A consumer brand sells ultra-micro radio-controlled helicopters, flown in the garden, and spare parts for them. It needs a micro linear servo with a long throw. Three of these tilt the swashplate through wire pushrods, and all three together may weigh 10 g. In flight they make small corrections all the time; full strokes against full load are rare and single. The pushrod must come back to the same place from either side, and a rotor load must not shift it when the current is off.

The servo is made under contract by a factory for small electric goods. That factory has turning, circuit assembly, die casting, stamping, moulding and coil winding. Its regular suppliers cover springs, motors, sintered parts, fasteners, rubber, plating, cut sheet and bearings.

| Need | Target or limit |
|---|---|
| Volume | 150,000 a year |
| Factory cost | under 3.50 US dollars, with cable |
| Mass | 3.3 g at most, with cable |
| Bay | 33 x 21 x 10 mm, centred on the bosses; cable may leave it |
| Mounting | four bosses, 3 mm across and 1.5 mm high, on 19.2 x 16.2 mm centres, M1 screws |
| Pushrod | 0.6 mm wire, pulling along the stroke |
| Stroke | 13.5 mm |
| Time, end to end | 0.13 s unloaded at 4.2 V |
| Force | 3.2 N both ways at 4.2 V, single strokes |
| Holding, no current | 3.2 N |
| Supply | one lithium cell, 3.2 to 4.2 V; 3.2 W at most |
| Command | 1 to 2 ms pulses at 50 Hz |
| Connection | three-way JST SH plug; receiver 100 mm away |
| Air | -5 to 50 °C |
| Vibration | 0.04 g²/Hz, 20 to 2,000 Hz |
| Life | 50 flying hours |

The designer's answer:

**What 13.5 mm in 0.13 s asks for**

The pushrod has to average 104 mm/s unloaded, and to push 3.2 N when it must. The power limit fixes the motor's winding: 4.2² / 3.2 gives 5.5 ohm. I take a brushed coreless motor, 5 mm across with a 14 mm can, which runs at 50,000 rpm unloaded. Its light rotor reverses quickly. A brushless motor would need a three-phase driver, which the cost aim doesn't allow.

Bridge and wires bring the stall current down to 0.71 A. The motor constant is 4.2 V / 5,236 rad/s = 0.80 mN m/A, so the motor gives 0.57 mN m at stall, or about 0.52 after its own friction.

The reduction could be a rack. With a 12-tooth pinion of module 0.25 on the rack, 104 mm/s means 660 rpm, a 65:1 reduction from 43,000 rpm. That is three gear stages, and the rotor could push the rack back. A leadscrew does most of the reduction in one piece and resists being pushed back. So I choose a screw.

Motor and screw can't lie in line. A 14.5 mm motor, 13.5 mm of stroke and a 5 mm nut already fill the 33 mm bay without bearings. They lie side by side, joined by one spur stage at the end.

**Where the grams go**

A closed nylon case of 24 x 19 x 9 mm with 0.5 mm walls weighs 0.9 g, over a quarter of the limit. I leave it out and let the circuit board be the chassis: 0.8 mm FR4, 24 x 19 mm, which puts 0.8 mm of board outside the mounting holes at the long edges. The chips sit underneath, within 1.3 mm, so they clear the bay floor by 0.2 mm on the 1.5 mm bosses. Two notches remove board where nothing stands. The price is open gears.

One black PA6 moulding on the board carries everything that turns or slides. Its channel is 22.4 mm long and 4.9 mm wide, with 0.75 mm side walls. Beside it, two hoops hold the motor. They are 0.04 mm smaller than the can, with raised crowns that let them stretch as it goes in; a spot of glue fixes it. The vibration is 8.9 g rms, so at three times that the 1.16 g motor pulls with 0.3 N.

**Screw, gears and thrust**

Half the can and half the channel make 4.95 mm, so I set the shafts 5.0 mm apart. At module 0.25 that is 40 teeth. Split 9 and 31, they give 3.44:1, and 0.5 mm of travel per screw turn then needs 43,000 rpm at the motor. The wheel is 8.2 mm across and reaches below the board, so it turns 0.55 mm beyond the board's end.

Both gears are moulded PA6. The tooth force at stall on full drive is 0.52 / 1.125 = 0.46 N. The weakest section is the neck of a pinion tooth, 0.31 mm thick: 6 x 0.46 x 0.51 / (1.0 x 0.31²) = 15 MPa. That has yet to be compared with the fatigue strength of moist PA6 at 50 °C. A brass wheel of the same shape would weigh 0.37 g instead of 0.05.

The screw is stainless, 1.6 mm across, with two starts of 0.25 mm pitch. A single start of 0.5 mm would shrink the nut's bore to about 1.06 mm. The screw is wound through the nut at assembly, so its thrust shoulder must pass that bore, and hardly any shoulder would be left around a 1 mm bearing. With the fine thread I can drill the nut 1.4 mm and keep a 1.36 mm shoulder.

At the screw there is 0.52 x 3.44 x 0.9 = 1.6 mN m. The pushrod hole is 2.8 mm above the screw, so its pull also tips the nut. I estimate 0.38 mN m per newton with that included, for grease with a friction of 0.15 at most. That stalls at 4.2 N on full drive. The controller allows 95% at stall, which leaves 1.5 mN m and 4.0 N. A plain thrust face at the same friction would take another 3.2 x 0.15 x 0.6 = 0.29 mN m, about all the margin at 3.2 N. So I pay for one ball bearing, 1 x 3 x 1 mm, held between the shoulder and a pressed brass collar. The other end turns in a plain hole in the nylon, which costs nothing.

**Slider and position**

The slider is acetal, which runs well on steel. It is 5.2 mm long and tapped for the screw. Its 1 mm tab stands out of a 1.2 mm slot, which keeps it from turning: 1.6 mN m at 2.1 mm is 0.8 N on the slot's edge. The channel's end walls stop it 0.3 mm beyond each end of the stroke.

Reading the motor's turns would leave backlash outside the loop, so I read the slider itself. A bought linear potentiometer or a magnetic sensor costs money and room. Two films printed on the board, one carbon and one silver, cost little, and a stamped phosphor bronze wiper under the slider bridges them. The live track is 15 mm long and runs on 0.4 mm beyond each hard stop. The wiper is plated with hard gold over nickel for life.

At the final test the controller creeps to both end walls and stores the readings, so neutral doesn't depend on how track and housing line up. It also cuts a blocked motor to 0.3 W on average.

The controller limits the draw on the cell as well. A reversal at full speed would briefly take up to 2 x 3.0 = 6 W, because the motor's own voltage adds to the cell's. So before each reversal the bridge shorts the motor, which brakes it without current from the cell. I estimate a time constant of 0.73 g mm² x 5.9 ohm / (0.80 mN m/A)² = 7 ms. Three of these leave 5% of the speed, and friction takes the rest, so the short lasts 20 ms from full speed and less from a slower one. At -5 °C the winding has a tenth less resistance, and stall on full drive would take about 3.3 W. So the drive is held to 95% whenever the slider is slower than 10 mm/s, at starting and when a load stops it.

**Making and assembling 150,000**

This volume pays for moulds and a progressive die. The housing parts at its underside, with two side cores for the screw's holes. The screw is headed from wire, its thread rolled and its journals ground. The collar is turned. Motor, bearing, screws, plug and wire are bought.

The motor, with its pinion on, goes into the hoops from the rear. The bearing drops into its pocket on epoxy gel, and the slider comes up from below. The screw, with its wheel, is fed in from the gear end and wound through the slider, which brings the wheel into mesh. The collar is pressed on with the screw's far end backed up, so the balls carry none of the press force. Two pegs locate the housing on the board and four 0.8 mm screws hold it from below. Motor leads and cable are soldered last, and adhesive covers the cable joints. No wire crosses a moving joint. In service the whole servo is replaced.

**Check against the brief**

- Mass: not shown. The model's 2.9 g has no chips, board copper or solder in it; their weight must be added and the total kept within 3.3 g.
- Bay: met, 29.3 x 19 mm and 9.0 mm above the floor on the bosses. The motor shaft reaches furthest from their centre, 15.6 of 16.5 mm.
- Mounting: met; 1.2 mm holes for M1 screws. The cable must be bent aside to reach one of them.
- Pushrod: met; 0.7 mm hole.
- Stroke: met, 13.5 mm.
- Time: to be tested. The average needs 43,000 of 50,000 rpm, which leaves little for starting and friction. A 7 ms start alone raises that to about 45,000. Drag and braking must be worked out; if they don't fit, the motor needs a faster winding, which costs force.
- Force: to be tested; stall is estimated at 4.0 N at 4.2 V. An empty cell gives about 2.9 N. A full stroke against 3.2 N takes an estimated 0.6 s, and the motor can't do it continuously.
- Holding: to be tested. The thread alone locks only above a friction of 0.111 x cos 30° = 0.096. Grease that is too slippery loses the hold; above 0.15 it costs force. Its specification has only that upper limit so far and needs a lower one.
- Same place from either side: to be tested. The wire's 0.1 mm of play in its hole lies outside the loop; the buyer has to say what shift is allowed.
- Supply: to be tested. On 95% drive stall takes 0.95 x 0.71 A x 4.2 V = 2.8 W, and at -5 °C 0.95 x 3.3 = 3.14 W, averaged over the bridge's switching. The circuit's own 6 mA brings the cold draw to 3.16 W. A reversal starts from a standstill and takes no more. The 0.04 W to spare is little against the spread of windings, so the draw on the cell must measure within 3.2 W, at -5 °C too. For windings of lower resistance the 95% must come down. The delay of up to 20 ms that braking adds to quick corrections has to be measured as well.
- Command: handled by the controller, to be tested.
- Connection: met, with about 125 mm of cable.
- Air and vibration: to be tested.
- Life: to be tested; wiper, films and motor brushes are the doubt, then grit in the open gears. The motor's maker must state a life under constant reversals; gears that grit stops need a cover.
- Volume: the processes suit it, but mould cycles and assembly and test times aren't worked out yet.
- Cost: not costed; parts and labour must be totalled against 3.50 dollars before release. It decides the printed track, the single ball bearing and the brushed motor.

Two more points stay open. The slider has no rail against tipping, so the thread takes that load; if it wears or binds, a rail must be added. The final-test run against the end walls, where I estimate up to 9 N for a moment, is still untried; if the thread jams, the run needs less drive.

design.py (build123d, millimetres) builds the pieces and their assembly, and ends with product, the parts list, where each made piece names the folder of its shop programs. Its other words: bodies: what moves as one, the first standing still; joins: how the copies of a body hold; joints: a tree, each at 0 in the pose drawn; flexible: thin and springy; stops: copies that meet at the end of a range; couples: gears, screws, belts and cables; cables: drawn only; order: each copy with the way it comes from, and how far; show: about six seconds of the product at work; stands: false if it is held, hung or bolted down; mounted: what a wall, door or bench holds; set: formed after fitting; part_of: the larger machine; in_place: wound, tied or threaded where it sits; yearly: how many are made in a year; spec: the ratings, loads, sizes and flows of such a product; drives: what moves each axis; tools: tool points with their payload; tolerances: datums, sizes and fits that matter, by piece.

FILE: design.py
"""Micro linear long-throw servo, 2.9 g: coreless motor, one spur stage, leadscrew, and a slider that wipes a printed potentiometer."""
import math

from build123d import *

# x runs along the leadscrew from the board's gear end, y across the board toward the motor; heights count from the board's top face.

# Board
BOARD_L, BOARD_W, BOARD_T = 24, 19, 0.8
EAR_L, NEAR_NOTCH, NOTCH_R = 5, 3, 0.5
FAR_NOTCH = 1.5
CHIP_H = 1.3
BOARD_TOP = CHIP_H + BOARD_T
MOUNT_D, MOUNT_DX, MOUNT_DY = 1.2, 19.2, 16.2
MOUNT_HOLES = [(BOARD_L / 2 + i * MOUNT_DX / 2, BOARD_W / 2 + j * MOUNT_DY / 2) for i in (-1, 1) for j in (-1, 1)]
WIRE_HOLE_D = 0.5
CABLE_PADS = {"signal": (22.8, 11.1), "plus": (22.8, 12.5), "ground": (22.8, 13.9)}
MOTOR_PADS = {"red": (12.5, 16.3), "blue": (13.9, 16.3)}

# Axes and gears
AXIS_Z, SCREW_Y = 2.6, 7.6
MODULE, PRESSURE_ANGLE, PINION_TEETH, WHEEL_TEETH = 0.25, 20, 9, 31
SHIFT, BACKLASH, PINION_TIP_CUT = 0.3, 0.06, 0.03  # the shift is plus on the pinion and minus on the wheel
PINION_ROOT_CUT = 0.1  # lets the wheel's tips pass when the centres come out close
WHEEL_TIP_ADD = 0.05  # long tips: the teeth pass from centres of 4.94, and the contact ratio is 1.28 up to 5.04 and 1.05 at 5.13
MOTOR_Y = SCREW_Y + MODULE * (PINION_TEETH + WHEEL_TEETH) / 2
WHEEL_X, WHEEL_W, DISH_D, DISH_DEPTH, HUB_D = -1.55, 1, 5.8, 0.1, 2.6
HUB_L, HUB_R = 1.5, 0.2
PINION_X, PINION_W, TOOTH_LEAD = -1.9, 2.1, 0.2
WHEEL_PRESS, PINION_PRESS, LEAD_IN = 0.02, 0.01, 0.1  # on the plain shafts; their knurls cut in and carry the torque
BORE_BAND = 0.032  # plus or minus, on the moulded bores of both gears and of the plain bearing

# Housing
DRAFT, SHUT_OFF = 1, 3
HOUSING_X0, HOUSING_X1, CHANNEL_W, CHANNEL_H, CORNER_R, EDGE_R = 0.5, 22.9, 4.9, 4.7, 0.45, 0.25
WALL, ROOM_X1, ROOM_R, ROOT_R = 0.75, 20.7, 0.3, 0.2
ROOM_X0, ROOM_W, ROOM_H = HOUSING_X0 + WALL, CHANNEL_W - 2 * WALL, CHANNEL_H - WALL
ROOM_MID = (ROOM_X0 + ROOM_X1) / 2
SLOT_L, SLOT_W, SLOT_R = 19.2, 1.2, 0.3
LEDGE_Y, LEDGE_H = 4.05, 1.6
POCKET_X, POCKET_MOUTH = 21.25, 3.5
SEAT_PLAY, POCKET_PLAY, POCKET_DRAFT = 0.04, 0.06, 0.5  # across and along the bearing; adhesive fills both
END_HOLE_D, SLEEVE_HOLE_D = 1.65, 1.9
BED_X1, BED_Y1, BED_WINDOW, NOSE_NOTCH_D = 11.2, 15.85, 3, 3.1  # the notch passes the pinion
HOOP_XS, HOOP_W, HOOP_T = (3.5, 7.85), 1.7, 0.65
CROWN_W, CROWN_H, CROWN_R, CROWN_GAP_W, CROWN_GAP_R = 2.4, 3.4, 0.4, 1.4, 0.1
HOOP_STEP_W, HOOP_STEP_H, HOOP_STEP_R = 3.4, 2.95, 0.15
HOOP_PRESS = 0.04
LUG_D, LUG_R = 1.9, 0.2
LUGS = [(1.2, 3.6), (21.9, 4.75), (1.2, 15.55), (10.2, 15.9)]  # clear of an M1.2 head or a boss of 3 at each mounting hole
PILOT_D = 0.65
PEGS, PEG_D, PEG_H, PEG_HOLE_D, PEG_SLOT_L = [(4, 5), (18.5, 5)], 0.8, 0.6, 0.9, 1.4  # one in a hole, one in a slot

# Housing screws
SCREW_D, SCREW_PITCH, SCREW_L, SCREW_HOLE_D = 0.8, 0.3, 2.4, 1
HEAD_D, HEAD_H, RECESS_W, RECESS_DEPTH = 1.6, 0.4, 0.2, 0.3

# Ball bearing 681, 1 x 3 x 1
BEARING_BORE, BEARING_D, BEARING_W = 1, 3, 1
INNER_RING_D, OUTER_RING_BORE, BALL_D, BALLS, BALL_PLAY = 1.6, 2.4, 0.6, 6, 0.02

# Leadscrew and collar
LEADSCREW_X0, LEADSCREW_X1 = WHEEL_X - 0.05, 25.7
SEAT_D, SEAT_X1 = 1.2, WHEEL_X + HUB_L
THREAD_D, THREAD_PITCH, STARTS, THREAD_X0, THREAD_X1 = 1.6, 0.25, 2, 1.7, 20.7
PLAIN_X1 = 1.3  # the plain journal's end; the rolled thread runs out between it and THREAD_X0
NUT_BORE, SHOULDER_D = 1.4, 1.36  # the bearing's plain shoulder passes through the slider's tap hole
JOURNAL_D, PIN_X = BEARING_BORE - 0.005, 22.2
COLLAR_BORE, COLLAR_PRESS = 0.8, 0.015
PIN_D = COLLAR_BORE + COLLAR_PRESS
GREASE = "PTFE-thickened synthetic grease for plastics, friction 0.15 at most; 1 mg on thread and plain journal, none on the films"
LEAD = STARTS * THREAD_PITCH
COLLAR_X = POCKET_X + BEARING_W
COLLAR_L = LEADSCREW_X1 - COLLAR_X
COLLAR_D, COLLAR_HEAD_L, GROOVE_D, GROOVE_W, SLEEVE_D = 1.8, 1.6, 1.45, 0.4, 1.6
SLEEVE_BORE, SLEEVE_BORE_L, DRILL_POINT = 0.9, 1.4, 118  # guides the collar onto its pin and keeps the press short

# Slider
STROKE, SLIDER_X, FORCE, TRAVEL_TIME = 13.5, 9.2, 3.2, 0.13
TAB_L, TAB_T, TAB_TOP, TAB_R, TAB_EDGE_R = 4.8, 1, 6.6, 1, 0.35
ROD_HOLE_D, ROD_HOLE_Z = 0.7, 5.4
SLIDER_L, SLIDER_Z, FOOT_W, FOOT_TOP, NUT_W, NUT_TOP, STEP_R = 5.2, 1, 3.1, 1.8, 2.7, 3.8, 0.2
RELIEF_D, RELIEF_DEPTH = 1.7, 0.5  # keeps the slider's thread off the leadscrew's run-out at the gear-end wall
OVERTRAVEL = round((ROOM_X1 - ROOM_X0 - SLIDER_L - STROKE) / 2 - NUT_TOP * math.tan(math.radians(DRAFT)), 2)
STAKE_XS, STAKE_D, STAKE_HEAD_D, STAKE_HEAD_H = (-1.6, 0.2), 0.5, 1, 0.25

# Potentiometer
FILM_L, FILM_W, FILM_OFFSET, FILM_LAND = 16, 1, 1.05, 0.5  # the live track runs on 0.4 beyond each hard stop
FILM_T = 0.05  # the cured ink, with the lands beneath it
WIPER_T, WIPER_X0, WIPER_BAR, WIPER_ROOT_X, WIPER_BEND_R = 0.1, -2.5, 0.5, -1.8, 0.3
TONGUE_X1, TONGUE_W, WIPER_HOLE_D = 0.8, 1, 0.6
FINGER_W, FINGER_GAP, FINGER_SLOPE, FINGER_TIP = 0.35, 0.1, 15, 0.35
FINGER_FREE = 8
FINGER_YS = [side * FILM_OFFSET + k * (FINGER_W + FINGER_GAP) / 2 for side in (-1, 1) for k in (-1, 1)]
WIPER_W = 2 * FINGER_YS[-1] + FINGER_W
SLOPE, BEND_SPAN = math.radians(FINGER_SLOPE), 2 * WIPER_BEND_R + WIPER_T
FINGER_L = (SLIDER_Z - FILM_T - WIPER_T - BEND_SPAN * (1 - math.cos(SLOPE))) / math.sin(SLOPE)
CONTACT_X = WIPER_ROOT_X + BEND_SPAN * math.sin(SLOPE) + FINGER_L * math.cos(SLOPE)
FILM_X = ROOM_MID + CONTACT_X

# Coreless motor
MOTOR_X, CAN_D, CAN_L, CAN_R, NOSE_D, NOSE_L, CAP_D, CAP_PROUD = 1.4, 5, 14, 0.3, 2.2, 0.6, 4.9, 0.5
SHAFT_D, SHAFT_OUT, LEAD_D, MOTOR_TURN = 0.7, 5, 0.5, 60
MOTOR_VOLTS, MOTOR_OHMS, MOTOR_RPM = 4.2, 5.5, 50000
KNURL_D, KNURL_L, KNURL_RIDGES = 0.78, 1.5, 8  # straight knurl under the pinion
CAN_T, TUBE_D, TUBE_BORE, TUBE_L, BUSH_L, MAGNET_D, MAGNET_L, SHAFT_PLAY = 0.25, 1.7, 1.4, 10.4, 1.2, 3.3, 9, 0.02
COIL_D, COIL_BORE, COIL_Z0, COIL_Z1, DISC_T, COMMUTATOR_D, COMMUTATOR_L = 4.2, 3.6, 0.7, 11.6, 0.6, 1.1, 1.5
ROTOR_FLOAT = 0.1  # between the commutator's hub and the rear bush
CAP_Z, POST_X, POST_D, POST_H, BRUSH_T, BRUSH_W, BRUSH_L = 13.3, 1.5, 1, 0.7, 0.08, 0.6, 2.4
POSTS = {"red": (POST_X, COMMUTATOR_D / 2), "blue": (-POST_X, -COMMUTATOR_D / 2)}

# Plug: JST SH, three ways at 1.0, with side grips
PLUG_AT, PLUG_PITCH, PLUG_L, PLUG_W, PLUG_H, PLUG_R = (-13.35, 4.55), 1, 5, 4, 2.8, 0.15
GRIP_W, GRIP_L, PLUG_NOSE_W, PLUG_NOSE_H, KEY_L, KEY_H, MOUTH_W, MOUTH_H = 6, 1.1, 3.5, 1.9, 4.6, 0.8, 3.2, 2.1
WAY_W, WAY_H, WAY_Z, WAY_L, PIN_HOLE = 0.75, 1.1, 1.8, 4.5, 0.4
LANCE_Y, LANCE_L, LANCE_W, LANCE_WINDOW_L = 1.8, 1.2, 0.5, 1.7
CONTACT_L, CONTACT_T, CRIMP_L, NECK_L = 3.9, 0.1, 1.6, 0.6
CONTACT_Y = WAY_L - CONTACT_L

# Cable: x, y, height above the floor and twist of the brown wire, from the plug on; then each wire's own way to its pad
WIRE_D, WIRE_PLAY, LAY_R = 0.65, 0.05, 0.45
CABLE_WAY = [(-11.2, 1.5, 2.8, -120), (-9.6, -0.5, 2.9, -20), (-7.6, -4.2, 2.6, 90), (-9.3, -9.6, 2.3, 240), (-15.1, -13, 2, 400), (-20.3, -11.7, 1.5, 520),
             (-24, -8.9, 1.3, 640), (-27.1, -4.6, 1.4, 760), (-28.7, -0.5, 1.5, 880), (-29.7, 3.2, 1.8, 990), (-29.8, 7.4, 2.1, 1100), (-29.3, 11.3, 2.3, 1220),
             (-27.9, 15.8, 2.6, 1330), (-26.1, 19.3, 2.9, 1440), (-22.7, 23.2, 3.3, 1540), (-19, 26.2, 3.7, 1660), (-15.6, 28, 4.1, 1760), (-11.5, 29.3, 4.5, 1880),
             (-7.4, 30.5, 4.9, 1940), (-3.4, 30.6, 5.3, 1990), (0.3, 29.8, 5.7, 2050), (4, 28.8, 6.1, 2110)]
WIRE_TAILS = {"ground": [(7.8, 27.6, 7.1), (11.7, 25.6, 6.7), (15.3, 23.7, 6.4), (18.7, 21.5, 6), (20.3, 19.6, 5.2), (21.6, 17, 3.9), (22.4, 15.1, 2.8)],
              "plus": [(6.8, 28.1, 5.7), (10.7, 26.1, 6), (13.3, 23.7, 5.9), (16.1, 20.8, 6), (18.6, 18.2, 5.8), (20.8, 15.7, 4.9), (22.1, 14.1, 3.9)],
              "signal": [(6.3, 27.2, 6), (8.5, 25.6, 6.5), (11.5, 23.2, 7.3), (14.8, 20.1, 7.8), (17.6, 17.3, 7.5), (19.9, 14.7, 6.2), (21.8, 12.7, 4.6)]}
LEAD_WAYS = {"red": [(17.6, 13.8, 6), (17.7, 15.8, 5.7), (15.7, 17.5, 5.9), (13.5, 17.7, 5.3), (12.5, 17, 3.8)],
             "blue": [(17.8, 12.5, 3.3), (18.7, 13.6, 3.8), (18.4, 15.1, 4.4), (17.4, 15.9, 5), (15.5, 16.8, 6.1), (14.2, 17.1, 5.7), (13.5, 17.1, 4.4)]}
BLOB_OUTLINE, BLOB_H = [(20, 15.4), (21.3, 16), (22.8, 16.1), (23.6, 14.6), (23.7, 12), (23.2, 10.3), (21.4, 10.6), (20.4, 12.6)], 0.8

CENTRE_MIN = (Align.CENTER, Align.CENTER, Align.MIN)
CENTRE_MAX = (Align.CENTER, Align.CENTER, Align.MAX)
ALONG_Y = (Align.CENTER, Align.MIN, Align.CENTER)


def lean(height, angle=DRAFT):
    return height * math.tan(math.radians(angle))


def make_board():
    with BuildPart() as board:
        with BuildSketch() as outline:
            Rectangle(BOARD_L, BOARD_W, align=Align.MIN)
            for y, depth in ((0, NEAR_NOTCH), (BOARD_W, FAR_NOTCH)):
                with Locations((BOARD_L / 2, y)):
                    RectangleRounded(BOARD_L - 2 * EAR_L, 2 * depth, NOTCH_R, mode=Mode.SUBTRACT)
            for places, d in ((MOUNT_HOLES, MOUNT_D), (LUGS, SCREW_HOLE_D), (PEGS[:1], PEG_HOLE_D), ([*CABLE_PADS.values(), *MOTOR_PADS.values()], WIRE_HOLE_D)):
                with Locations(places):
                    Circle(d / 2, mode=Mode.SUBTRACT)
            with Locations(PEGS[1]):
                SlotOverall(PEG_SLOT_L, PEG_HOLE_D, mode=Mode.SUBTRACT)
        extrude(outline.sketch, BOARD_T)
    return board.part


def make_film():
    with BuildPart() as film:
        Box(FILM_L, FILM_W, FILM_T, align=CENTRE_MIN)
    return film.part


def slider_room():
    """The channel's inside, open below, and the slot for the tab."""
    with BuildPart() as room:
        with BuildSketch():
            with Locations((ROOM_MID, SCREW_Y)):
                RectangleRounded(ROOM_X1 - ROOM_X0, ROOM_W, ROOM_R)
        extrude(amount=ROOM_H, taper=DRAFT)
        fillet(room.edges().group_by(Axis.Z)[-1], ROOT_R)
        with BuildSketch(Plane.XY.offset(ROOM_H)):
            with Locations((ROOM_MID, SCREW_Y)):
                RectangleRounded(SLOT_L, SLOT_W + 2 * lean(WALL), SLOT_R)
        extrude(amount=WALL, taper=DRAFT)
    return room.part


def hoop_slices():
    """Two tapered slices across the motor, to which the hoops and the gaps beneath them are cut."""
    top = AXIS_Z + CROWN_H
    with BuildPart() as slices:
        with BuildSketch(Plane.XZ):
            with Locations([(x, top / 2) for x in HOOP_XS]):
                Trapezoid(HOOP_W + 2 * lean(top, SHUT_OFF), top, 90 - SHUT_OFF)
        extrude(amount=-BOARD_W)
    return slices.part


def hoop_arch(radius, crown_w, crown_h, crown_r, stepped=False):
    """A crowned arch over the motor on legs that reach the board, cut to the hoops' slices; stepped: with a low step each side of the crown."""
    with BuildPart() as arch:
        with BuildSketch(Plane.YZ) as section:
            with Locations((MOTOR_Y, AXIS_Z)):
                Circle(radius)
                Rectangle(crown_w, crown_h, align=(Align.CENTER, Align.MIN))
                Rectangle(BOARD_W, AXIS_Z + radius, align=(Align.CENTER, Align.MAX), mode=Mode.SUBTRACT)
                Trapezoid(2 * (radius + lean(AXIS_Z)), AXIS_Z, 90 - DRAFT, align=(Align.CENTER, Align.MAX))
                if stepped:
                    RectangleRounded(HOOP_STEP_W, HOOP_STEP_H, HOOP_STEP_R, align=(Align.CENTER, Align.MIN))
            fillet(section.vertices().group_by(Axis.Y)[-1], crown_r)
            fillet(section.vertices().filter_by(lambda v: abs(abs(v.X - MOTOR_Y) - crown_w / 2) < 1e-6 and v.Y > AXIS_Z).group_by(Axis.Y)[0], crown_r / 10)
        extrude(amount=BED_X1)
        add(hoop_slices(), mode=Mode.INTERSECT)
    return arch.part


def hoop_room():
    return hoop_arch((CAN_D - HOOP_PRESS) / 2, CROWN_GAP_W, CROWN_H - HOOP_T, CROWN_GAP_R)


def bearing_pocket():
    """A half-round seat for the 681 bearing; it widens all the way up, and its mouth has a lead-in along the screw."""
    radius, top = (BEARING_D + SEAT_PLAY) / 2, CHANNEL_H - AXIS_Z
    floor = (BEARING_W + POCKET_PLAY) / 2
    mouth = floor + lean(radius + top, POCKET_DRAFT)
    side = [(floor, -radius), (mouth, top - 2 * LEAD_IN), (mouth + LEAD_IN, top)]
    with BuildPart() as pocket:
        with BuildSketch(Plane.YZ.offset(POCKET_X + BEARING_W / 2)):
            with Locations((SCREW_Y, AXIS_Z)):
                Circle(radius)
                Polygon((-radius, 0), (radius, 0), (POCKET_MOUTH / 2, top), (-POCKET_MOUTH / 2, top), align=None)
        extrude(amount=BEARING_W, both=True)
        with BuildSketch(Plane.XZ.offset(-SCREW_Y)):
            with Locations((POCKET_X + BEARING_W / 2, AXIS_Z)):
                Polygon((0, -BEARING_D), *side, *((-x, z) for x, z in reversed(side)), align=None)
        extrude(amount=POCKET_MOUTH, both=True, mode=Mode.INTERSECT)
    return pocket.part


def end_holes():
    """The plain bearing at the gear end, with its lead-in, and the way past the ball bearing at the collar end."""
    with BuildPart(Plane.YZ.offset(HOUSING_X0)) as gear_end:
        with Locations((SCREW_Y, AXIS_Z)):
            Cylinder(END_HOLE_D / 2, WALL + lean(CHANNEL_H), align=CENTRE_MIN)
            Cone(END_HOLE_D / 2 + 1.5 * LEAD_IN, END_HOLE_D / 2, 1.5 * LEAD_IN, align=CENTRE_MIN)
    with BuildPart(Plane.YZ.offset(HOUSING_X1)) as collar_end:
        with Locations((SCREW_Y, AXIS_Z)):
            Cylinder(SLEEVE_HOLE_D / 2, HOUSING_X1 - ROOM_X1 + lean(CHANNEL_H), align=CENTRE_MAX)
    return [gear_end.part, collar_end.part]


def lugs():
    with BuildPart() as bosses:
        with Locations(LUGS):
            Cone(LUG_D / 2, LUG_D / 2 - lean(LEDGE_H), LEDGE_H, align=CENTRE_MIN)
        fillet(bosses.edges().group_by(Axis.Z)[-1], LUG_R)
    return bosses.part


def pilot_holes():
    with BuildPart() as holes:
        with Locations(LUGS):
            Cylinder(PILOT_D / 2, LEDGE_H, align=CENTRE_MIN)
    return holes.part


def make_housing():
    with BuildPart() as housing:
        # Ledge along the outer side
        with BuildSketch():
            with Locations((HOUSING_X0, LEDGE_Y)):
                RectangleRounded(HOUSING_X1 - HOUSING_X0, SCREW_Y - LEDGE_Y, CORNER_R, align=Align.MIN)
        extrude(amount=LEDGE_H, taper=DRAFT)
        fillet(housing.edges().group_by(Axis.Z)[-1], EDGE_R)
        # Channel
        with BuildSketch():
            with Locations((HOUSING_X0, SCREW_Y)):
                RectangleRounded(HOUSING_X1 - HOUSING_X0, CHANNEL_W, CORNER_R, align=(Align.MIN, Align.CENTER))
        extrude(amount=CHANNEL_H, taper=DRAFT)
        fillet(housing.edges().group_by(Axis.Z)[-1], EDGE_R)
        with BuildSketch(Plane.YZ.offset(HOUSING_X0 + CORNER_R)):
            with Locations((SCREW_Y - CHANNEL_W / 2 + lean(LEDGE_H) - ROOT_R, LEDGE_H + ROOT_R)):
                Rectangle(2 * ROOT_R, ROOT_R, align=(Align.MIN, Align.MAX))
                Circle(ROOT_R, mode=Mode.SUBTRACT)
        extrude(amount=HOUSING_X1 - HOUSING_X0 - 2 * CORNER_R)
        # Screw lugs, and the motor bed: saddles, outer rail and a front wall that stops the can
        with BuildSketch():
            with Locations((HOUSING_X0, SCREW_Y)):
                RectangleRounded(BED_X1 - HOUSING_X0, BED_Y1 - SCREW_Y, CORNER_R, align=Align.MIN)
        extrude(amount=LEDGE_H, taper=DRAFT)
        add(lugs())
        for x, d, length in ((MOTOR_X, CAN_D, BED_X1), (0, NOSE_NOTCH_D, MOTOR_X)):
            with BuildSketch(Plane.YZ.offset(x)):
                with Locations((MOTOR_Y, AXIS_Z)):
                    Circle(d / 2)
            extrude(amount=length, mode=Mode.SUBTRACT)
        with Locations((MOTOR_X, MOTOR_Y)):
            Box(BED_X1, BED_WINDOW, LEDGE_H, align=(Align.MIN, Align.CENTER, Align.MIN), mode=Mode.SUBTRACT)
        # Hoops, whose crowns stretch as the can goes in
        add(hoop_arch(CAN_D / 2 + HOOP_T, CROWN_W, CROWN_H, CROWN_R, stepped=True))
        add(hoop_room(), mode=Mode.SUBTRACT)
        # Inside
        add(pilot_holes(), mode=Mode.SUBTRACT)
        add(slider_room(), mode=Mode.SUBTRACT)
        add(bearing_pocket(), mode=Mode.SUBTRACT)
        add(end_holes(), mode=Mode.SUBTRACT)
        # Pegs that set the housing on the board
        with Locations(PEGS):
            Cylinder(PEG_D / 2, PEG_H, align=CENTRE_MAX)
        chamfer(housing.edges().group_by(Axis.Z)[0], 2 * LEAD_IN)
    return housing.part


def make_slider(tapped=True, staked=True):
    """Its origin lies on the board's top face, under the middle of the thread."""
    with BuildPart() as slider:
        # Tab with the pushrod hole
        with BuildSketch(Plane.XZ) as side:
            with Locations((0, AXIS_Z)):
                Rectangle(TAB_L, TAB_TOP - AXIS_Z, align=(Align.CENTER, Align.MIN))
            fillet(side.vertices().group_by(Axis.Y)[-1], TAB_R)
        extrude(amount=TAB_T / 2, both=True)
        fillet(slider.faces().filter_by(Axis.Y).edges().filter_by_position(Axis.Z, NUT_TOP, TAB_TOP + TAB_R), TAB_EDGE_R)
        with Locations((0, 0, ROD_HOLE_Z)):
            Cylinder(ROD_HOLE_D / 2, TAB_T, rotation=(90, 0, 0), mode=Mode.SUBTRACT)
        # Stepped body with the leadscrew's thread; the tab in its slot keeps it from turning
        with BuildSketch(Plane.YZ):
            with Locations((0, SLIDER_Z)):
                for width, top in ((FOOT_W, FOOT_TOP), (NUT_W, NUT_TOP)):
                    RectangleRounded(width, top - SLIDER_Z, STEP_R, align=(Align.CENTER, Align.MIN))
        extrude(amount=SLIDER_L / 2, both=True)
        if tapped:
            with Locations(Plane.YZ.offset(-SLIDER_L / 2) * Pos(0, AXIS_Z) * Rot(180, 0, 0)):
                CounterBoreHole(THREAD_D / 2, RELIEF_D / 2, RELIEF_DEPTH, SLIDER_L)
        # Heat stakes for the wiper; before staking they are plain pins of the same volume
        with Locations([(x, 0, SLIDER_Z) for x in STAKE_XS]):
            Cylinder(STAKE_D / 2, WIPER_T + STAKE_HEAD_H * (1 if staked else (STAKE_HEAD_D / STAKE_D) ** 2), align=CENTRE_MAX)
            if staked:
                with Locations((0, 0, -WIPER_T)):
                    Cylinder(STAKE_HEAD_D / 2, STAKE_HEAD_H, align=CENTRE_MAX)
    return slider.part


def make_wiper():
    """A cross bar with a tongue for the stakes and two fingers for each film; z = 0 is the slider's underside."""
    with BuildPart() as wiper:
        with BuildSketch(Plane.XY.offset(-WIPER_T)):
            with Locations((WIPER_X0, 0)):
                Rectangle(WIPER_BAR, WIPER_W, align=(Align.MIN, Align.CENTER))
                Rectangle(TONGUE_X1 - WIPER_X0, TONGUE_W, align=(Align.MIN, Align.CENTER))
            with Locations([(x, 0) for x in STAKE_XS]):
                Circle(WIPER_HOLE_D / 2, mode=Mode.SUBTRACT)
        extrude(amount=WIPER_T)
        with BuildSketch(*[Plane.XZ.offset(-y) for y in FINGER_YS]):
            with BuildLine():
                root = Line((WIPER_X0, -WIPER_T / 2), (WIPER_ROOT_X, -WIPER_T / 2))
                knee = JernArc(root @ 1, root % 1, BEND_SPAN / 2, -FINGER_SLOPE)
                leg = Line(knee @ 1, knee @ 1 + knee % 1 * FINGER_L)
                heel = JernArc(leg @ 1, leg % 1, BEND_SPAN / 2, 2 * FINGER_SLOPE)
                Line(heel @ 1, heel @ 1 + heel % 1 * FINGER_TIP)
            trace(line_width=WIPER_T)
        extrude(amount=FINGER_W / 2, both=True)
    return wiper.part


def gear_section(teeth, shift, tip_cut=0, root_cut=0):
    """Involute teeth, one of them centred on +x, with fully rounded roots below the base circle."""
    alpha, pitch_r, step = math.radians(PRESSURE_ANGLE), MODULE * teeth / 2, 2 * math.pi / teeth
    base_r, root_r, tip_r = pitch_r * math.cos(alpha), pitch_r - (1.25 - shift) * MODULE - root_cut, pitch_r + (1 + shift) * MODULE - tip_cut
    thickness = MODULE * (math.pi / 2 + 2 * shift * math.tan(alpha)) - BACKLASH / 2

    def flank(r, mid, side):
        roll = math.acos(base_r / r)
        angle = mid + side * (thickness / (2 * pitch_r) + math.tan(alpha) - alpha - math.tan(roll) + roll)
        return r * math.cos(angle), r * math.sin(angle)

    with BuildSketch() as section:
        with BuildLine():
            for mid in (tooth * step for tooth in range(teeth)):
                for side in (-1, 1):
                    Spline([flank(base_r + (tip_r - base_r) * (k / 4) ** 2, mid, side) for k in range(5)])
                ThreePointArc([flank(tip_r, mid, side) for side in (-1, 0, 1)])
                ThreePointArc(flank(base_r, mid, 1), (root_r * math.cos(mid + step / 2), root_r * math.sin(mid + step / 2)), flank(base_r, mid + step, -1))
        make_face()
    return section.sketch


def make_wheel():
    """z = 0 is the outer face; the hub points to the housing."""
    with BuildPart() as wheel:
        extrude(gear_section(WHEEL_TEETH, -SHIFT, -WHEEL_TIP_ADD), WHEEL_W)
        Cylinder(HUB_D / 2, HUB_L, align=CENTRE_MIN)
        fillet(wheel.faces().filter_by(Axis.Z).sort_by(Axis.Z)[1].inner_wires().edges(), HUB_R)
        with BuildSketch():
            Circle(DISH_D / 2)
            Circle(HUB_D / 2, mode=Mode.SUBTRACT)
        extrude(amount=DISH_DEPTH, mode=Mode.SUBTRACT)
        Cylinder((SEAT_D - WHEEL_PRESS) / 2, HUB_L, align=CENTRE_MIN, mode=Mode.SUBTRACT)
        chamfer(wheel.faces().sort_by(Axis.Z)[-1].inner_wires().edges(), LEAD_IN)
    return wheel.part


def make_pinion():
    """Alike at both ends, so that it goes on either way round; the teeth's chamfered ends lead the wheel into mesh."""
    tip_r = MODULE * (PINION_TEETH / 2 + 1 + SHIFT)
    with BuildPart() as pinion:
        Cylinder(tip_r, PINION_W, align=CENTRE_MIN)
        chamfer(pinion.edges().filter_by(GeomType.CIRCLE), TOOTH_LEAD + PINION_TIP_CUT)
        extrude(gear_section(PINION_TEETH, SHIFT, PINION_TIP_CUT, PINION_ROOT_CUT), PINION_W, mode=Mode.INTERSECT)
        Cylinder((SHAFT_D - PINION_PRESS) / 2, PINION_W, align=CENTRE_MIN, mode=Mode.SUBTRACT)
        chamfer([edge for face in pinion.faces().filter_by(Axis.Z) for edge in face.inner_wires().edges()], LEAD_IN)
    return pinion.part


def make_leadscrew():
    """Along z, which reads as the product's x: the wheel's seat, a plain journal, the thread, the bearing's shoulder and journal, and the collar's pin."""
    # The seat is drawn plain; its rolled knurl stands about 0.05 proud
    with BuildPart() as screw:
        with Locations((0, 0, LEADSCREW_X0)):
            Cylinder(SEAT_D / 2, SEAT_X1 - LEADSCREW_X0, align=CENTRE_MIN)
        chamfer(screw.edges().group_by(Axis.Z)[0], LEAD_IN)
        with Locations((0, 0, SEAT_X1)):
            Cylinder(THREAD_D / 2, THREAD_X1 + LEAD_IN - SEAT_X1, align=CENTRE_MIN)
            chamfer(screw.edges().group_by(Axis.Z)[-1], LEAD_IN)
            Cylinder(SHOULDER_D / 2, POCKET_X - SEAT_X1, align=CENTRE_MIN)
            for d, end in ((JOURNAL_D, PIN_X), (PIN_D, LEADSCREW_X1)):
                Cylinder(d / 2, end - SEAT_X1, align=CENTRE_MIN)
                chamfer(screw.edges().group_by(Axis.Z)[-1], LEAD_IN * 0.8)
    return screw.part


def make_collar():
    """Pressed on until z = 0 holds the bearing's inner ring against the leadscrew's shoulder."""
    with BuildPart() as collar:
        Cylinder(GROOVE_D / 2, COLLAR_L, align=CENTRE_MIN)
        Cylinder(SLEEVE_D / 2, COLLAR_L - COLLAR_HEAD_L - GROOVE_W, align=CENTRE_MIN)
        with Locations((0, 0, COLLAR_L)):
            Cylinder(COLLAR_D / 2, COLLAR_HEAD_L, align=CENTRE_MAX)
        chamfer(collar.edges().group_by(Axis.Z)[-1], LEAD_IN)
        Cylinder(COLLAR_BORE / 2, COLLAR_L, align=CENTRE_MIN, mode=Mode.SUBTRACT)
        Cylinder(SLEEVE_BORE / 2, SLEEVE_BORE_L, align=CENTRE_MIN, mode=Mode.SUBTRACT)
        with Locations((0, 0, SLEEVE_BORE_L)):
            Cone(SLEEVE_BORE / 2, COLLAR_BORE / 2, (SLEEVE_BORE - COLLAR_BORE) / 2 / math.tan(math.radians(DRILL_POINT / 2)), align=CENTRE_MIN, mode=Mode.SUBTRACT)
    return collar.part


def tube(outside, bore, z0, z1):
    with BuildPart() as part:
        with BuildSketch(Plane.XY.offset(z0)):
            Circle(outside / 2)
            Circle(bore / 2, mode=Mode.SUBTRACT)
        extrude(amount=z1 - z0)
    return part.part


def make_bearing_outer_ring():
    # The balls are drawn as part of this ring
    with BuildPart() as ring:
        add(tube(BEARING_D, OUTER_RING_BORE, 0, BEARING_W))
        with Locations((0, 0, BEARING_W / 2)):
            with PolarLocations((BEARING_BORE + BEARING_D) / 4, BALLS):
                Sphere(BALL_D / 2, rotation=(0, 0, 180))
    return ring.part


def make_bearing_inner_ring():
    with BuildPart() as ring:
        add(tube(INNER_RING_D, BEARING_BORE, 0, BEARING_W))
        with Locations((0, 0, BEARING_W / 2)):
            Torus((BEARING_BORE + BEARING_D) / 4, BALL_D / 2 + BALL_PLAY, mode=Mode.SUBTRACT)
    return ring.part


def make_housing_screw():
    with BuildPart() as screw:
        Cylinder(HEAD_D / 2, HEAD_H, align=CENTRE_MIN)
        fillet(screw.edges().group_by(Axis.Z)[-1], HEAD_H / 2)
        Cylinder(SCREW_D / 2, SCREW_L, align=CENTRE_MAX)
        chamfer(screw.edges().group_by(Axis.Z)[0], SCREW_PITCH / 2)
        with Locations((0, 0, HEAD_H)):
            for turn in (0, 90):
                Box(SCREW_D, RECESS_W, RECESS_DEPTH, rotation=(0, 0, turn), align=CENTRE_MAX, mode=Mode.SUBTRACT)
    return screw.part


# The bought motor's parts lie along z, with the can's front face on z = 0 and the shaft pointing to -z.
def make_motor_can():
    """The can with its nose, and the tube that carries magnet and bushes."""
    with BuildPart() as can:
        Cylinder(CAN_D / 2, CAN_L, align=CENTRE_MIN)
        fillet(can.edges().group_by(Axis.Z)[0], CAN_R)
        Cylinder(NOSE_D / 2, NOSE_L, align=CENTRE_MAX)
        fillet(can.edges().group_by(Axis.Z)[0], CAN_R)
        with Locations((0, 0, CAN_T)):
            Cylinder(CAN_D / 2 - CAN_T, CAN_L, align=CENTRE_MIN, mode=Mode.SUBTRACT)
        Cylinder(TUBE_D / 2, TUBE_L, align=CENTRE_MIN)
        Cylinder(TUBE_BORE / 2, 2 * TUBE_L, mode=Mode.SUBTRACT)
    return can.part


def make_motor_magnet():
    return tube(MAGNET_D, TUBE_D, TUBE_L - MAGNET_L, TUBE_L)


def make_motor_bush():
    return tube(TUBE_BORE, SHAFT_D + SHAFT_PLAY, 0, BUSH_L)


def make_motor_winding():
    return tube(COIL_D, COIL_BORE, COIL_Z0, COIL_Z1)


def make_motor_commutator():
    """Its hub stops the rotor against the rear bush, which keeps the winding off the can's front wall."""
    with BuildPart() as commutator:
        add(tube(COIL_BORE, SHAFT_D, COIL_Z1 - DISC_T, COIL_Z1))
        add(tube(COMMUTATOR_D, SHAFT_D, TUBE_L + ROTOR_FLOAT, COIL_Z1 + COMMUTATOR_L))
    return commutator.part


def make_motor_shaft():
    with BuildPart() as shaft:
        with Locations((0, 0, -SHAFT_OUT)):
            Cylinder(SHAFT_D / 2, SHAFT_OUT + CAP_Z - SHAFT_PLAY, align=CENTRE_MIN)
        chamfer(shaft.edges().filter_by(GeomType.CIRCLE), LEAD_IN)
        with BuildSketch(Plane.XY.offset(PINION_X + PINION_W / 2 - MOTOR_X)):
            with PolarLocations(SHAFT_D / 2 - (KNURL_D - SHAFT_D) / 2, KNURL_RIDGES):
                RegularPolygon(KNURL_D - SHAFT_D, 4)
        extrude(amount=KNURL_L / 2, both=True)
    return shaft.part


def make_motor_end_cap():
    """It takes the shaft's thrust; each lead passes through a post to its brush."""
    with BuildPart() as cap:
        with Locations((0, 0, CAN_L)):
            Cylinder(CAP_D / 2, CAP_PROUD, align=CENTRE_MIN)
            Cylinder(CAN_D / 2 - CAN_T, CAN_L - CAP_Z, align=CENTRE_MAX)
        fillet(cap.edges().group_by(Axis.Z)[-1], CAN_R / 2)
        with Locations([(*post, CAP_Z - POST_H) for post in POSTS.values()]):
            Cylinder(POST_D / 2, POST_H, align=CENTRE_MIN)
            Cylinder(LEAD_D / 2 + WIRE_PLAY, CAN_L, align=CENTRE_MIN, mode=Mode.SUBTRACT)
    return cap.part


def make_motor_brush():
    with BuildPart() as brush:
        with Locations((POST_X + POST_D / 2, COMMUTATOR_D / 2, CAP_Z - POST_H)):
            Box(BRUSH_L, BRUSH_T, BRUSH_W, align=(Align.MAX, Align.MIN, Align.MAX))
    return brush.part


def make_plug():
    """The wires enter at y = 0; z = 0 lies on the floor."""
    ways = [way * PLUG_PITCH for way in (-1, 0, 1)]
    standing = (Align.CENTER, Align.MIN, Align.MIN)
    with BuildPart() as plug:
        Box(GRIP_W, GRIP_L, PLUG_H, align=standing)
        fillet(plug.edges().filter_by(Axis.Z), PLUG_R)
        with Locations((0, 0, PLUG_H - PLUG_NOSE_H)):
            Box(PLUG_NOSE_W, PLUG_L, PLUG_NOSE_H, align=standing)
            chamfer(plug.edges().group_by(Axis.Y)[-1], PLUG_R)
            Box(PLUG_W, KEY_L, KEY_H, align=standing)
        with Locations((0, 0, PLUG_H / 2)):
            Box(MOUTH_W, CONTACT_Y, MOUTH_H, align=ALONG_Y, mode=Mode.SUBTRACT)
        with Locations([(x, 0, WAY_Z) for x in ways]):
            Box(WAY_W, WAY_L, WAY_H, align=ALONG_Y, mode=Mode.SUBTRACT)
            Box(PIN_HOLE, PLUG_L, PIN_HOLE, align=ALONG_Y, mode=Mode.SUBTRACT)
        # A lance over each way latches its contact
        with BuildSketch(Plane.XY.offset(PLUG_H)):
            with Locations([(x, LANCE_Y) for x in ways]):
                Rectangle(WAY_W, LANCE_WINDOW_L, align=(Align.CENTER, Align.MIN))
                Rectangle(LANCE_W, LANCE_L, align=(Align.CENTER, Align.MIN), mode=Mode.SUBTRACT)
        extrude(amount=WAY_Z - PLUG_H, mode=Mode.SUBTRACT)
    return plug.part


def make_plug_contact():
    """A crimp barrel at y = 0, an open neck, then the socket."""
    with BuildPart() as contact:
        Box(WAY_W, CONTACT_L, WAY_H, align=ALONG_Y)
        Box(WAY_W - 2 * CONTACT_T, CONTACT_L, WAY_H - 2 * CONTACT_T, align=ALONG_Y, mode=Mode.SUBTRACT)
        with Locations((0, CRIMP_L, WAY_H / 2)):
            Box(WAY_W, NECK_L, WAY_H, align=ALONG_Y, mode=Mode.SUBTRACT)
    return contact.part


def make_strain_relief():
    """A blob of adhesive over the cable's solder joints; z = 0 is the board's top face."""
    with BuildPart() as blob:
        middle = sum((Vector(p) for p in BLOB_OUTLINE), Vector()) / len(BLOB_OUTLINE)
        for height, size in ((0, 1), (0.5 * BLOB_H, 0.9), (0.85 * BLOB_H, 0.68), (BLOB_H, 0.4)):
            with BuildSketch(Plane.XY.offset(height)):
                with BuildLine():
                    Spline([middle + (Vector(p) - middle) * size for p in BLOB_OUTLINE], periodic=True)
                make_face()
        loft()
        for name, pad in CABLE_PADS.items():
            with Locations(Plane((*pad, 0), z_dir=Vector(WIRE_TAILS[name][-1]) - Vector(*pad, BOARD_TOP))):
                Cylinder(WIRE_D / 2 + WIRE_PLAY, 6 * BLOB_H, mode=Mode.SUBTRACT)
    return blob.part


def with_directions(points, first, last):
    """A cable's points on the frame, each with the direction in which the cable passes it."""
    points = [Vector(p) for p in points]
    ways = [Vector(first), *((b - a).normalized() + (c - b).normalized() for a, b, c in zip(points, points[1:], points[2:])), Vector(last)]
    return [["frame", [round(v, 2) for v in p], [round(v, 2) for v in w.normalized()]] for p, w in zip(points, ways)]


def cable_wire(name, way, lag):
    """One of the three twisted wires, from its contact in the plug to its pad; lag: degrees of twist behind the brown wire."""
    centre = Spline([row[:3] for row in CABLE_WAY])
    stations = [(centre.param_at_point(row[:3]), row[3]) for row in CABLE_WAY]
    halfway = [((a[0] + b[0]) / 2, (a[1] + b[1]) / 2) for a, b in zip(stations, stations[1:])]
    twisted = []
    for at, degrees in sorted(stations + halfway):
        ahead, twist = centre % at, math.radians(degrees - lag)
        left = Vector(0, 0, 1).cross(ahead).normalized()
        twisted.append(centre @ at + (ahead.cross(left) * math.cos(twist) + left * math.sin(twist)) * LAY_R)
    x, y, pad = PLUG_AT[0] + way * PLUG_PITCH, PLUG_AT[1], Vector(*CABLE_PADS[name], BOARD_TOP)
    points = [(x, y + CONTACT_Y, WAY_Z), *twisted, *WIRE_TAILS[name], pad]
    return with_directions(points, (0, -1, 0), pad - Vector(WIRE_TAILS[name][-1]))


def motor_lead(name):
    """From its brush, through the end cap and over to its pad."""
    post = Vector(POSTS[name]).rotate(Axis.Z, MOTOR_TURN)
    inside = [(MOTOR_X + depth, MOTOR_Y + post.X, BOARD_TOP + AXIS_Z + post.Y) for depth in (CAP_Z - POST_H, CAN_L + CAP_PROUD)]
    points = with_directions([*inside, *LEAD_WAYS[name], (*MOTOR_PADS[name], BOARD_TOP)], (1, 0, 0), (0, -0.4, -1))
    points[1][2] = [1, 0, 0]
    return points


def along_x(x, y, turn=0):
    """Lays a round piece's z along the product's x, at the height of the axes."""
    return Location((x, y, BOARD_TOP + AXIS_Z)) * Rotation(0, 90, 0) * Rotation(0, 0, turn)

if __name__ == "__main__":
    on_board, motor = Location((0, 0, BOARD_TOP)), along_x(MOTOR_X, MOTOR_Y, 90 + MOTOR_TURN)
    screw, bush, brush, contact = make_housing_screw(), make_motor_bush(), make_motor_brush(), make_plug_contact()
    assembly = Compound(children=[
        Location((0, 0, CHIP_H)) * make_board(),  # Board-1
        Location((FILM_X, SCREW_Y - FILM_OFFSET, BOARD_TOP)) * make_film(),  # Carbon film-1
        Location((FILM_X, SCREW_Y + FILM_OFFSET, BOARD_TOP)) * make_film(),  # Silver film-1
        on_board * make_housing(),  # Housing-1
        *[Location((x, y, CHIP_H), (180, 0, 0)) * screw for x, y in LUGS],  # Housing screw
        Location((SLIDER_X, SCREW_Y, BOARD_TOP)) * make_slider(),  # Slider-1
        Location((SLIDER_X, SCREW_Y, BOARD_TOP + SLIDER_Z)) * make_wiper(),  # Wiper-1
        along_x(0, SCREW_Y) * make_leadscrew(),  # Leadscrew-1
        along_x(WHEEL_X, SCREW_Y, 90 + 180 / WHEEL_TEETH) * make_wheel(),  # Wheel-1
        along_x(POCKET_X, SCREW_Y) * make_bearing_outer_ring(),  # Bearing outer ring-1
        along_x(POCKET_X, SCREW_Y) * make_bearing_inner_ring(),  # Bearing inner ring-1
        along_x(COLLAR_X, SCREW_Y) * make_collar(),  # Collar-1
        along_x(PINION_X, MOTOR_Y, -90) * make_pinion(),  # Pinion-1
        motor * make_motor_can(),  # Motor can-1
        motor * make_motor_magnet(),  # Motor magnet-1
        *[motor * Location((0, 0, z)) * bush for z in (-NOSE_L, TUBE_L - BUSH_L)],  # Motor bush
        motor * make_motor_end_cap(),  # Motor end cap-1
        *[motor * Rotation(0, 0, turn) * brush for turn in (0, 180)],  # Motor brush
        motor * make_motor_shaft(),  # Motor shaft-1
        motor * make_motor_commutator(),  # Motor commutator-1
        motor * make_motor_winding(),  # Motor winding-1
        on_board * make_strain_relief(),  # Strain relief-1
        Location(PLUG_AT) * make_plug(),  # Plug-1
        *[Location((PLUG_AT[0] + way * PLUG_PITCH, PLUG_AT[1] + CONTACT_Y, WAY_Z)) * contact for way in (-1, 0, 1)],  # Plug contact
    ])

MOTOR = f"coreless brushed DC motor {CAN_D} x {CAN_L}, knurled shaft {SHAFT_D}, {MOTOR_VOLTS} V, {MOTOR_OHMS} ohm, {MOTOR_RPM} rpm"
BEARING = "ball bearing 681, 1 x 3 x 1"
PLUG = "JST SH plug SHR-03V-S-B, 3 ways at 1.0 mm, with crimp contacts SSH-003T, 1 A"
MOTOR_STATOR = ["Motor can-1", "Motor magnet-1", "Motor bush-1", "Motor bush-2", "Motor end cap-1", "Motor brush-1", "Motor brush-2"]
MOTOR_ROTOR = ["Motor shaft-1", "Motor commutator-1", "Motor winding-1"]
PLUG_CONTACTS = [f"Plug contact-{k}" for k in (1, 2, 3)]
AXES_HEIGHT = BOARD_TOP + AXIS_Z
ROD_HOLE = [SLIDER_X, SCREW_Y, BOARD_TOP + ROD_HOLE_Z]
RETRACTED, EXTENDED = (round(ROOM_MID - SLIDER_X + side * STROKE / 2, 3) for side in (-1, 1))

product = {
    "name": "Micro linear long-throw servo",
    "yearly": 150000,
    "part_of": "radio-controlled micro helicopter",
    "stands": False,
    "mounted": ["Board-1"],
    "pieces": {
        "Board": {"folder": "board", "material": "FR4", "finish": "#0f7a3c plastic"},
        "Housing": {"folder": "housing", "material": "PA6", "finish": "black plastic"},
        "Slider": {"folder": "slider", "material": "acetal (POM)", "finish": "white plastic", "set": True,
                   "threads": [{"male": False, "d": THREAD_D, "pitch": THREAD_PITCH, "from": [RELIEF_DEPTH - SLIDER_L / 2, 0, AXIS_Z], "to": [SLIDER_L / 2, 0, AXIS_Z]}]},
        "Wiper": {"folder": "wiper", "material": "phosphor bronze", "finish": "gold", "flexible": True},
        "Leadscrew": {"folder": "leadscrew", "material": "stainless steel 304", "finish": "stainless steel",
                      "threads": [{"male": True, "d": THREAD_D, "pitch": THREAD_PITCH, "from": [0, 0, THREAD_X0], "to": [0, 0, THREAD_X1]}]},
        "Wheel": {"folder": "wheel", "material": "PA6", "finish": "#e6e2da plastic"},
        "Pinion": {"folder": "pinion", "material": "PA6", "finish": "#e6e2da plastic"},
        "Collar": {"folder": "collar", "material": "brass C360", "finish": "brass"},
        # The films are bought as ink and printed on the board, not laid on as parts
        "Carbon film": {"bought": "carbon resistor ink, screen-printed and cured: potentiometer track 5 kohm", "material": "carbon", "finish": "#202020 paint", "grams": 0.001},
        "Silver film": {"bought": "silver conductor ink, screen-printed and cured: collector track", "material": "silver", "finish": "silver", "grams": 0.002},
        "Housing screw": {"bought": f"thread-forming pan head screw {SCREW_D} x {SCREW_L}, cross recess", "material": "steel", "finish": "blackened steel", "grams": 0.014,
                          "threads": [{"male": True, "d": SCREW_D, "pitch": -SCREW_PITCH, "from": [0, 0, 0], "to": [0, 0, -SCREW_L]}]},
        "Bearing outer ring": {"bought": BEARING, "material": "bearing steel", "finish": "steel", "grams": 0.022},
        "Bearing inner ring": {"bought": BEARING, "material": "bearing steel", "finish": "steel", "grams": 0.008},
        "Motor can": {"bought": MOTOR, "material": "steel, nickel plated", "finish": "nickel", "grams": 0.48},
        "Motor magnet": {"bought": MOTOR, "material": "neodymium magnet", "finish": "nickel", "grams": 0.4},
        "Motor bush": {"bought": MOTOR, "material": "sintered bronze", "finish": "bronze", "grams": 0.009},
        "Motor end cap": {"bought": MOTOR, "material": "PA6", "finish": "#d8d8d4 plastic", "grams": 0.025},
        "Motor brush": {"bought": MOTOR, "material": "silver alloy", "finish": "silver", "grams": 0.001},
        "Motor shaft": {"bought": MOTOR, "material": "hardened stainless steel", "finish": "steel", "grams": 0.05},
        "Motor commutator": {"bought": MOTOR, "material": "silver alloy on plastic", "finish": "brass", "grams": 0.015},
        "Motor winding": {"bought": MOTOR, "material": "enamelled copper", "finish": "copper", "grams": 0.17},
        "Strain relief": {"bought": "flexible adhesive, dispensed", "material": "silicone", "finish": "#e8d4cc plastic", "grams": 0.01},
        "Plug": {"bought": PLUG, "material": "PBT", "finish": "#efece2 plastic", "grams": 0.04},
        "Plug contact": {"bought": PLUG, "material": "phosphor bronze, tinned", "finish": "tin", "grams": 0.008},
    },
    # Pins form these three bores, which set the gears' grip and their centres
    "tolerances": {name: {"features": [{"at": at, "size": [-BORE_BAND, BORE_BAND]}]}
                   for name, at in (("Housing", [HOUSING_X0 + WALL / 2, SCREW_Y, AXIS_Z]), ("Wheel", [0, 0, HUB_L / 2]), ("Pinion", [0, 0, PINION_W / 2]))},
    "bodies": {
        "frame": ["Board-1"],
        "rotor": [*MOTOR_ROTOR, "Pinion-1"],
        "screw": ["Leadscrew-1", "Wheel-1", "Bearing inner ring-1", "Collar-1"],
        "slider": ["Slider-1", "Wiper-1"],
    },
    "joins": [
        ["Carbon film-1", "Board-1", "glue"], ["Silver film-1", "Board-1", "glue"],  # the inks cure onto the board
        ["Strain relief-1", "Board-1", "glue"],
        ["Motor can-1", "Housing-1", "press"], ["Motor can-1", "Housing-1", "glue"],  # the hoops locate it, and a spot of glue fixes it
        ["Bearing outer ring-1", "Housing-1", "glue"],  # bedded in epoxy gel, which doesn't wick; the pocket's walls take the thrust, the gel a lift of 0.5 N
        ["Pinion-1", "Motor shaft-1", "press"], ["Wheel-1", "Leadscrew-1", "press"], ["Collar-1", "Leadscrew-1", "press"],
        ["Slider-1", "Wiper-1", "stake"],
    ],
    "joints": [
        {"name": "stroke", "type": "slide", "on": "frame", "moves": "slider", "at": [SLIDER_X, SCREW_Y, AXES_HEIGHT], "axis": [1, 0, 0], "range": [RETRACTED, EXTENDED]},
        {"name": "screw", "type": "hinge", "on": "frame", "moves": "screw", "at": [POCKET_X, SCREW_Y, AXES_HEIGHT], "axis": [1, 0, 0]},
        {"name": "motor", "type": "hinge", "on": "frame", "moves": "rotor", "at": [MOTOR_X, MOTOR_Y, AXES_HEIGHT], "axis": [1, 0, 0]},
    ],
    # The range is the controller's: it learns both end walls at the final test and stays 0.3 short of each, so that the thread never jams in use
    "stops": [{"joint": "stroke", "at": end, "between": ["Slider-1", "Housing-1"]} for end in (RETRACTED - OVERTRAVEL, EXTENDED + OVERTRAVEL)],
    "couples": [
        {"follows": "screw", "drive": "stroke", "ratio": -360 / LEAD, "between": ["Leadscrew-1", "Slider-1"], "starts": STARTS},
        {"follows": "motor", "drive": "screw", "ratio": -WHEEL_TEETH / PINION_TEETH, "between": ["Pinion-1", "Wheel-1"]},
    ],
    # At stall on 4.2 V and 95% drive the motor takes 0.67 A through bridge and wires, and gives 0.49 mN m past its own friction: by 31 / 9 and 90%, 1.5 mN m at the screw.
    # With GREASE the screw asks 0.38 mN m a newton at most, the pushrod's tipping moment on the nut included: stall at 4.0 N, or 2.9 N on an empty cell.
    # The speed is without load, on 4.2 V.
    "drives": [{"joint": "stroke", "by": ["Motor can-1", "Motor shaft-1"], "rated": FORCE, "peak": 4, "speed": round(STROKE / TRAVEL_TIME), "brake": False}],
    "tools": [{"on": "Slider-1", "at": ROD_HOLE, "payload_kg": 0.329}],  # a push or pull along the stroke, not a hanging weight
    # Supply: one rail, 3.2 to 4.2 V from the receiver by the red and brown wires, 0.67 A at stall (0.74 A at -5 °C) and about 6 mA at rest.
    # Command: pulses of 1 to 2 ms at 50 Hz by the orange wire to the controller U1; without pulses the bridge rests.
    # Motor: the bridge Q1 to Q4 (over 2 A), by the motor's red and blue leads; U1 cuts a blocked motor's mean power to 0.3 W.
    # U1 holds the drive to 95% whenever the slider is slower than 10 mm/s, and shorts the motor for up to 20 ms before each reversal.
    # Potentiometer: the carbon film across the rail, 0.8 mA; the silver film by a track to the analog input of U1, which stops the motor if the wiper lifts.
    "cables": [
        {"d": WIRE_D, "finish": "#4a2420 plastic", "through": cable_wire("ground", -1, 0)},
        {"d": WIRE_D, "finish": "#d81e12 plastic", "through": cable_wire("plus", 0, 240)},
        {"d": WIRE_D, "finish": "#e06c0c plastic", "through": cable_wire("signal", 1, 120)},
        {"d": LEAD_D, "finish": "#a01424 plastic", "through": motor_lead("red")},
        {"d": LEAD_D, "finish": "#0c4a78 plastic", "through": motor_lead("blue")},
    ],
    # The five wires are soldered once the housing is screwed down, and the cable is crimped before its contacts go in
    "order": [
        {"put": ["Board-1"]},
        {"put": ["Carbon film-1", "Silver film-1"], "from": [0, 0, 1], "travel": 2},
        {"group": "slider", "steps": [{"put": ["Wiper-1"]}, {"put": ["Slider-1"], "from": [0, 0, 1], "travel": 1.8}]},
        {"group": "screw", "steps": [{"put": ["Leadscrew-1"]}, {"put": ["Wheel-1"], "from": [-1, 0, 0], "travel": 4}]},
        # The motor's maker presses the pinion on against a stop, with the shaft's rear end backed up, before the end cap closes the can
        {"group": "motor", "steps": [{"put": MOTOR_STATOR + MOTOR_ROTOR}, {"put": ["Pinion-1"], "from": [-1, 0, 0], "travel": 6}]},
        {"group": "mechanism", "steps": [
            {"put": ["Housing-1"]},
            {"put": ["@motor"], "from": [1, 0, 0], "travel": 32},
            {"put": ["Bearing outer ring-1", "Bearing inner ring-1"], "from": [0, 0, 1], "travel": 6},
            {"put": ["@slider"], "from": [0, 0, -1], "travel": 9},
            {"put": ["@screw"], "from": [-1, 0, 0], "travel": 28},  # wound through the slider, so that the wheel turns into mesh
            {"put": ["Collar-1"], "from": [1, 0, 0], "travel": 6}]},  # the press bears on the screw's far end, not through the balls
        {"put": ["@mechanism"], "from": [0, 0, 1], "travel": 6},
        {"put": [f"Housing screw-{k + 1}" for k in range(len(LUGS))], "from": [0, 0, -1], "travel": 5},
        {"group": "plug", "steps": [{"put": ["Plug-1"]}, *({"put": [contact], "from": [0, -1, 0], "travel": 6} for contact in PLUG_CONTACTS)]},
        {"put": ["@plug"], "from": [0, 0, 1], "travel": 10},
        {"put": ["Strain relief-1"], "in_place": "poured"},
    ],
    "show": [{"move": {"stroke": at}, "seconds": seconds} for at, seconds in ((EXTENDED, 1.4), (RETRACTED, 1.8), (EXTENDED, 1.4), (0, 1.4))],
    "spec": {"grams": 2.9, "size": [None, BOARD_W, 9], "volts": MOTOR_VOLTS, "watts": round(MOTOR_VOLTS ** 2 / MOTOR_OHMS, 1),
             "celsius": [-5, 50], "g2_per_hz": 0.04,
             "loads": [{"on": "Slider-1", "newtons": FORCE, "way": [side, 0, 0], "at": ROD_HOLE} for side in (-1, 1)]},
}
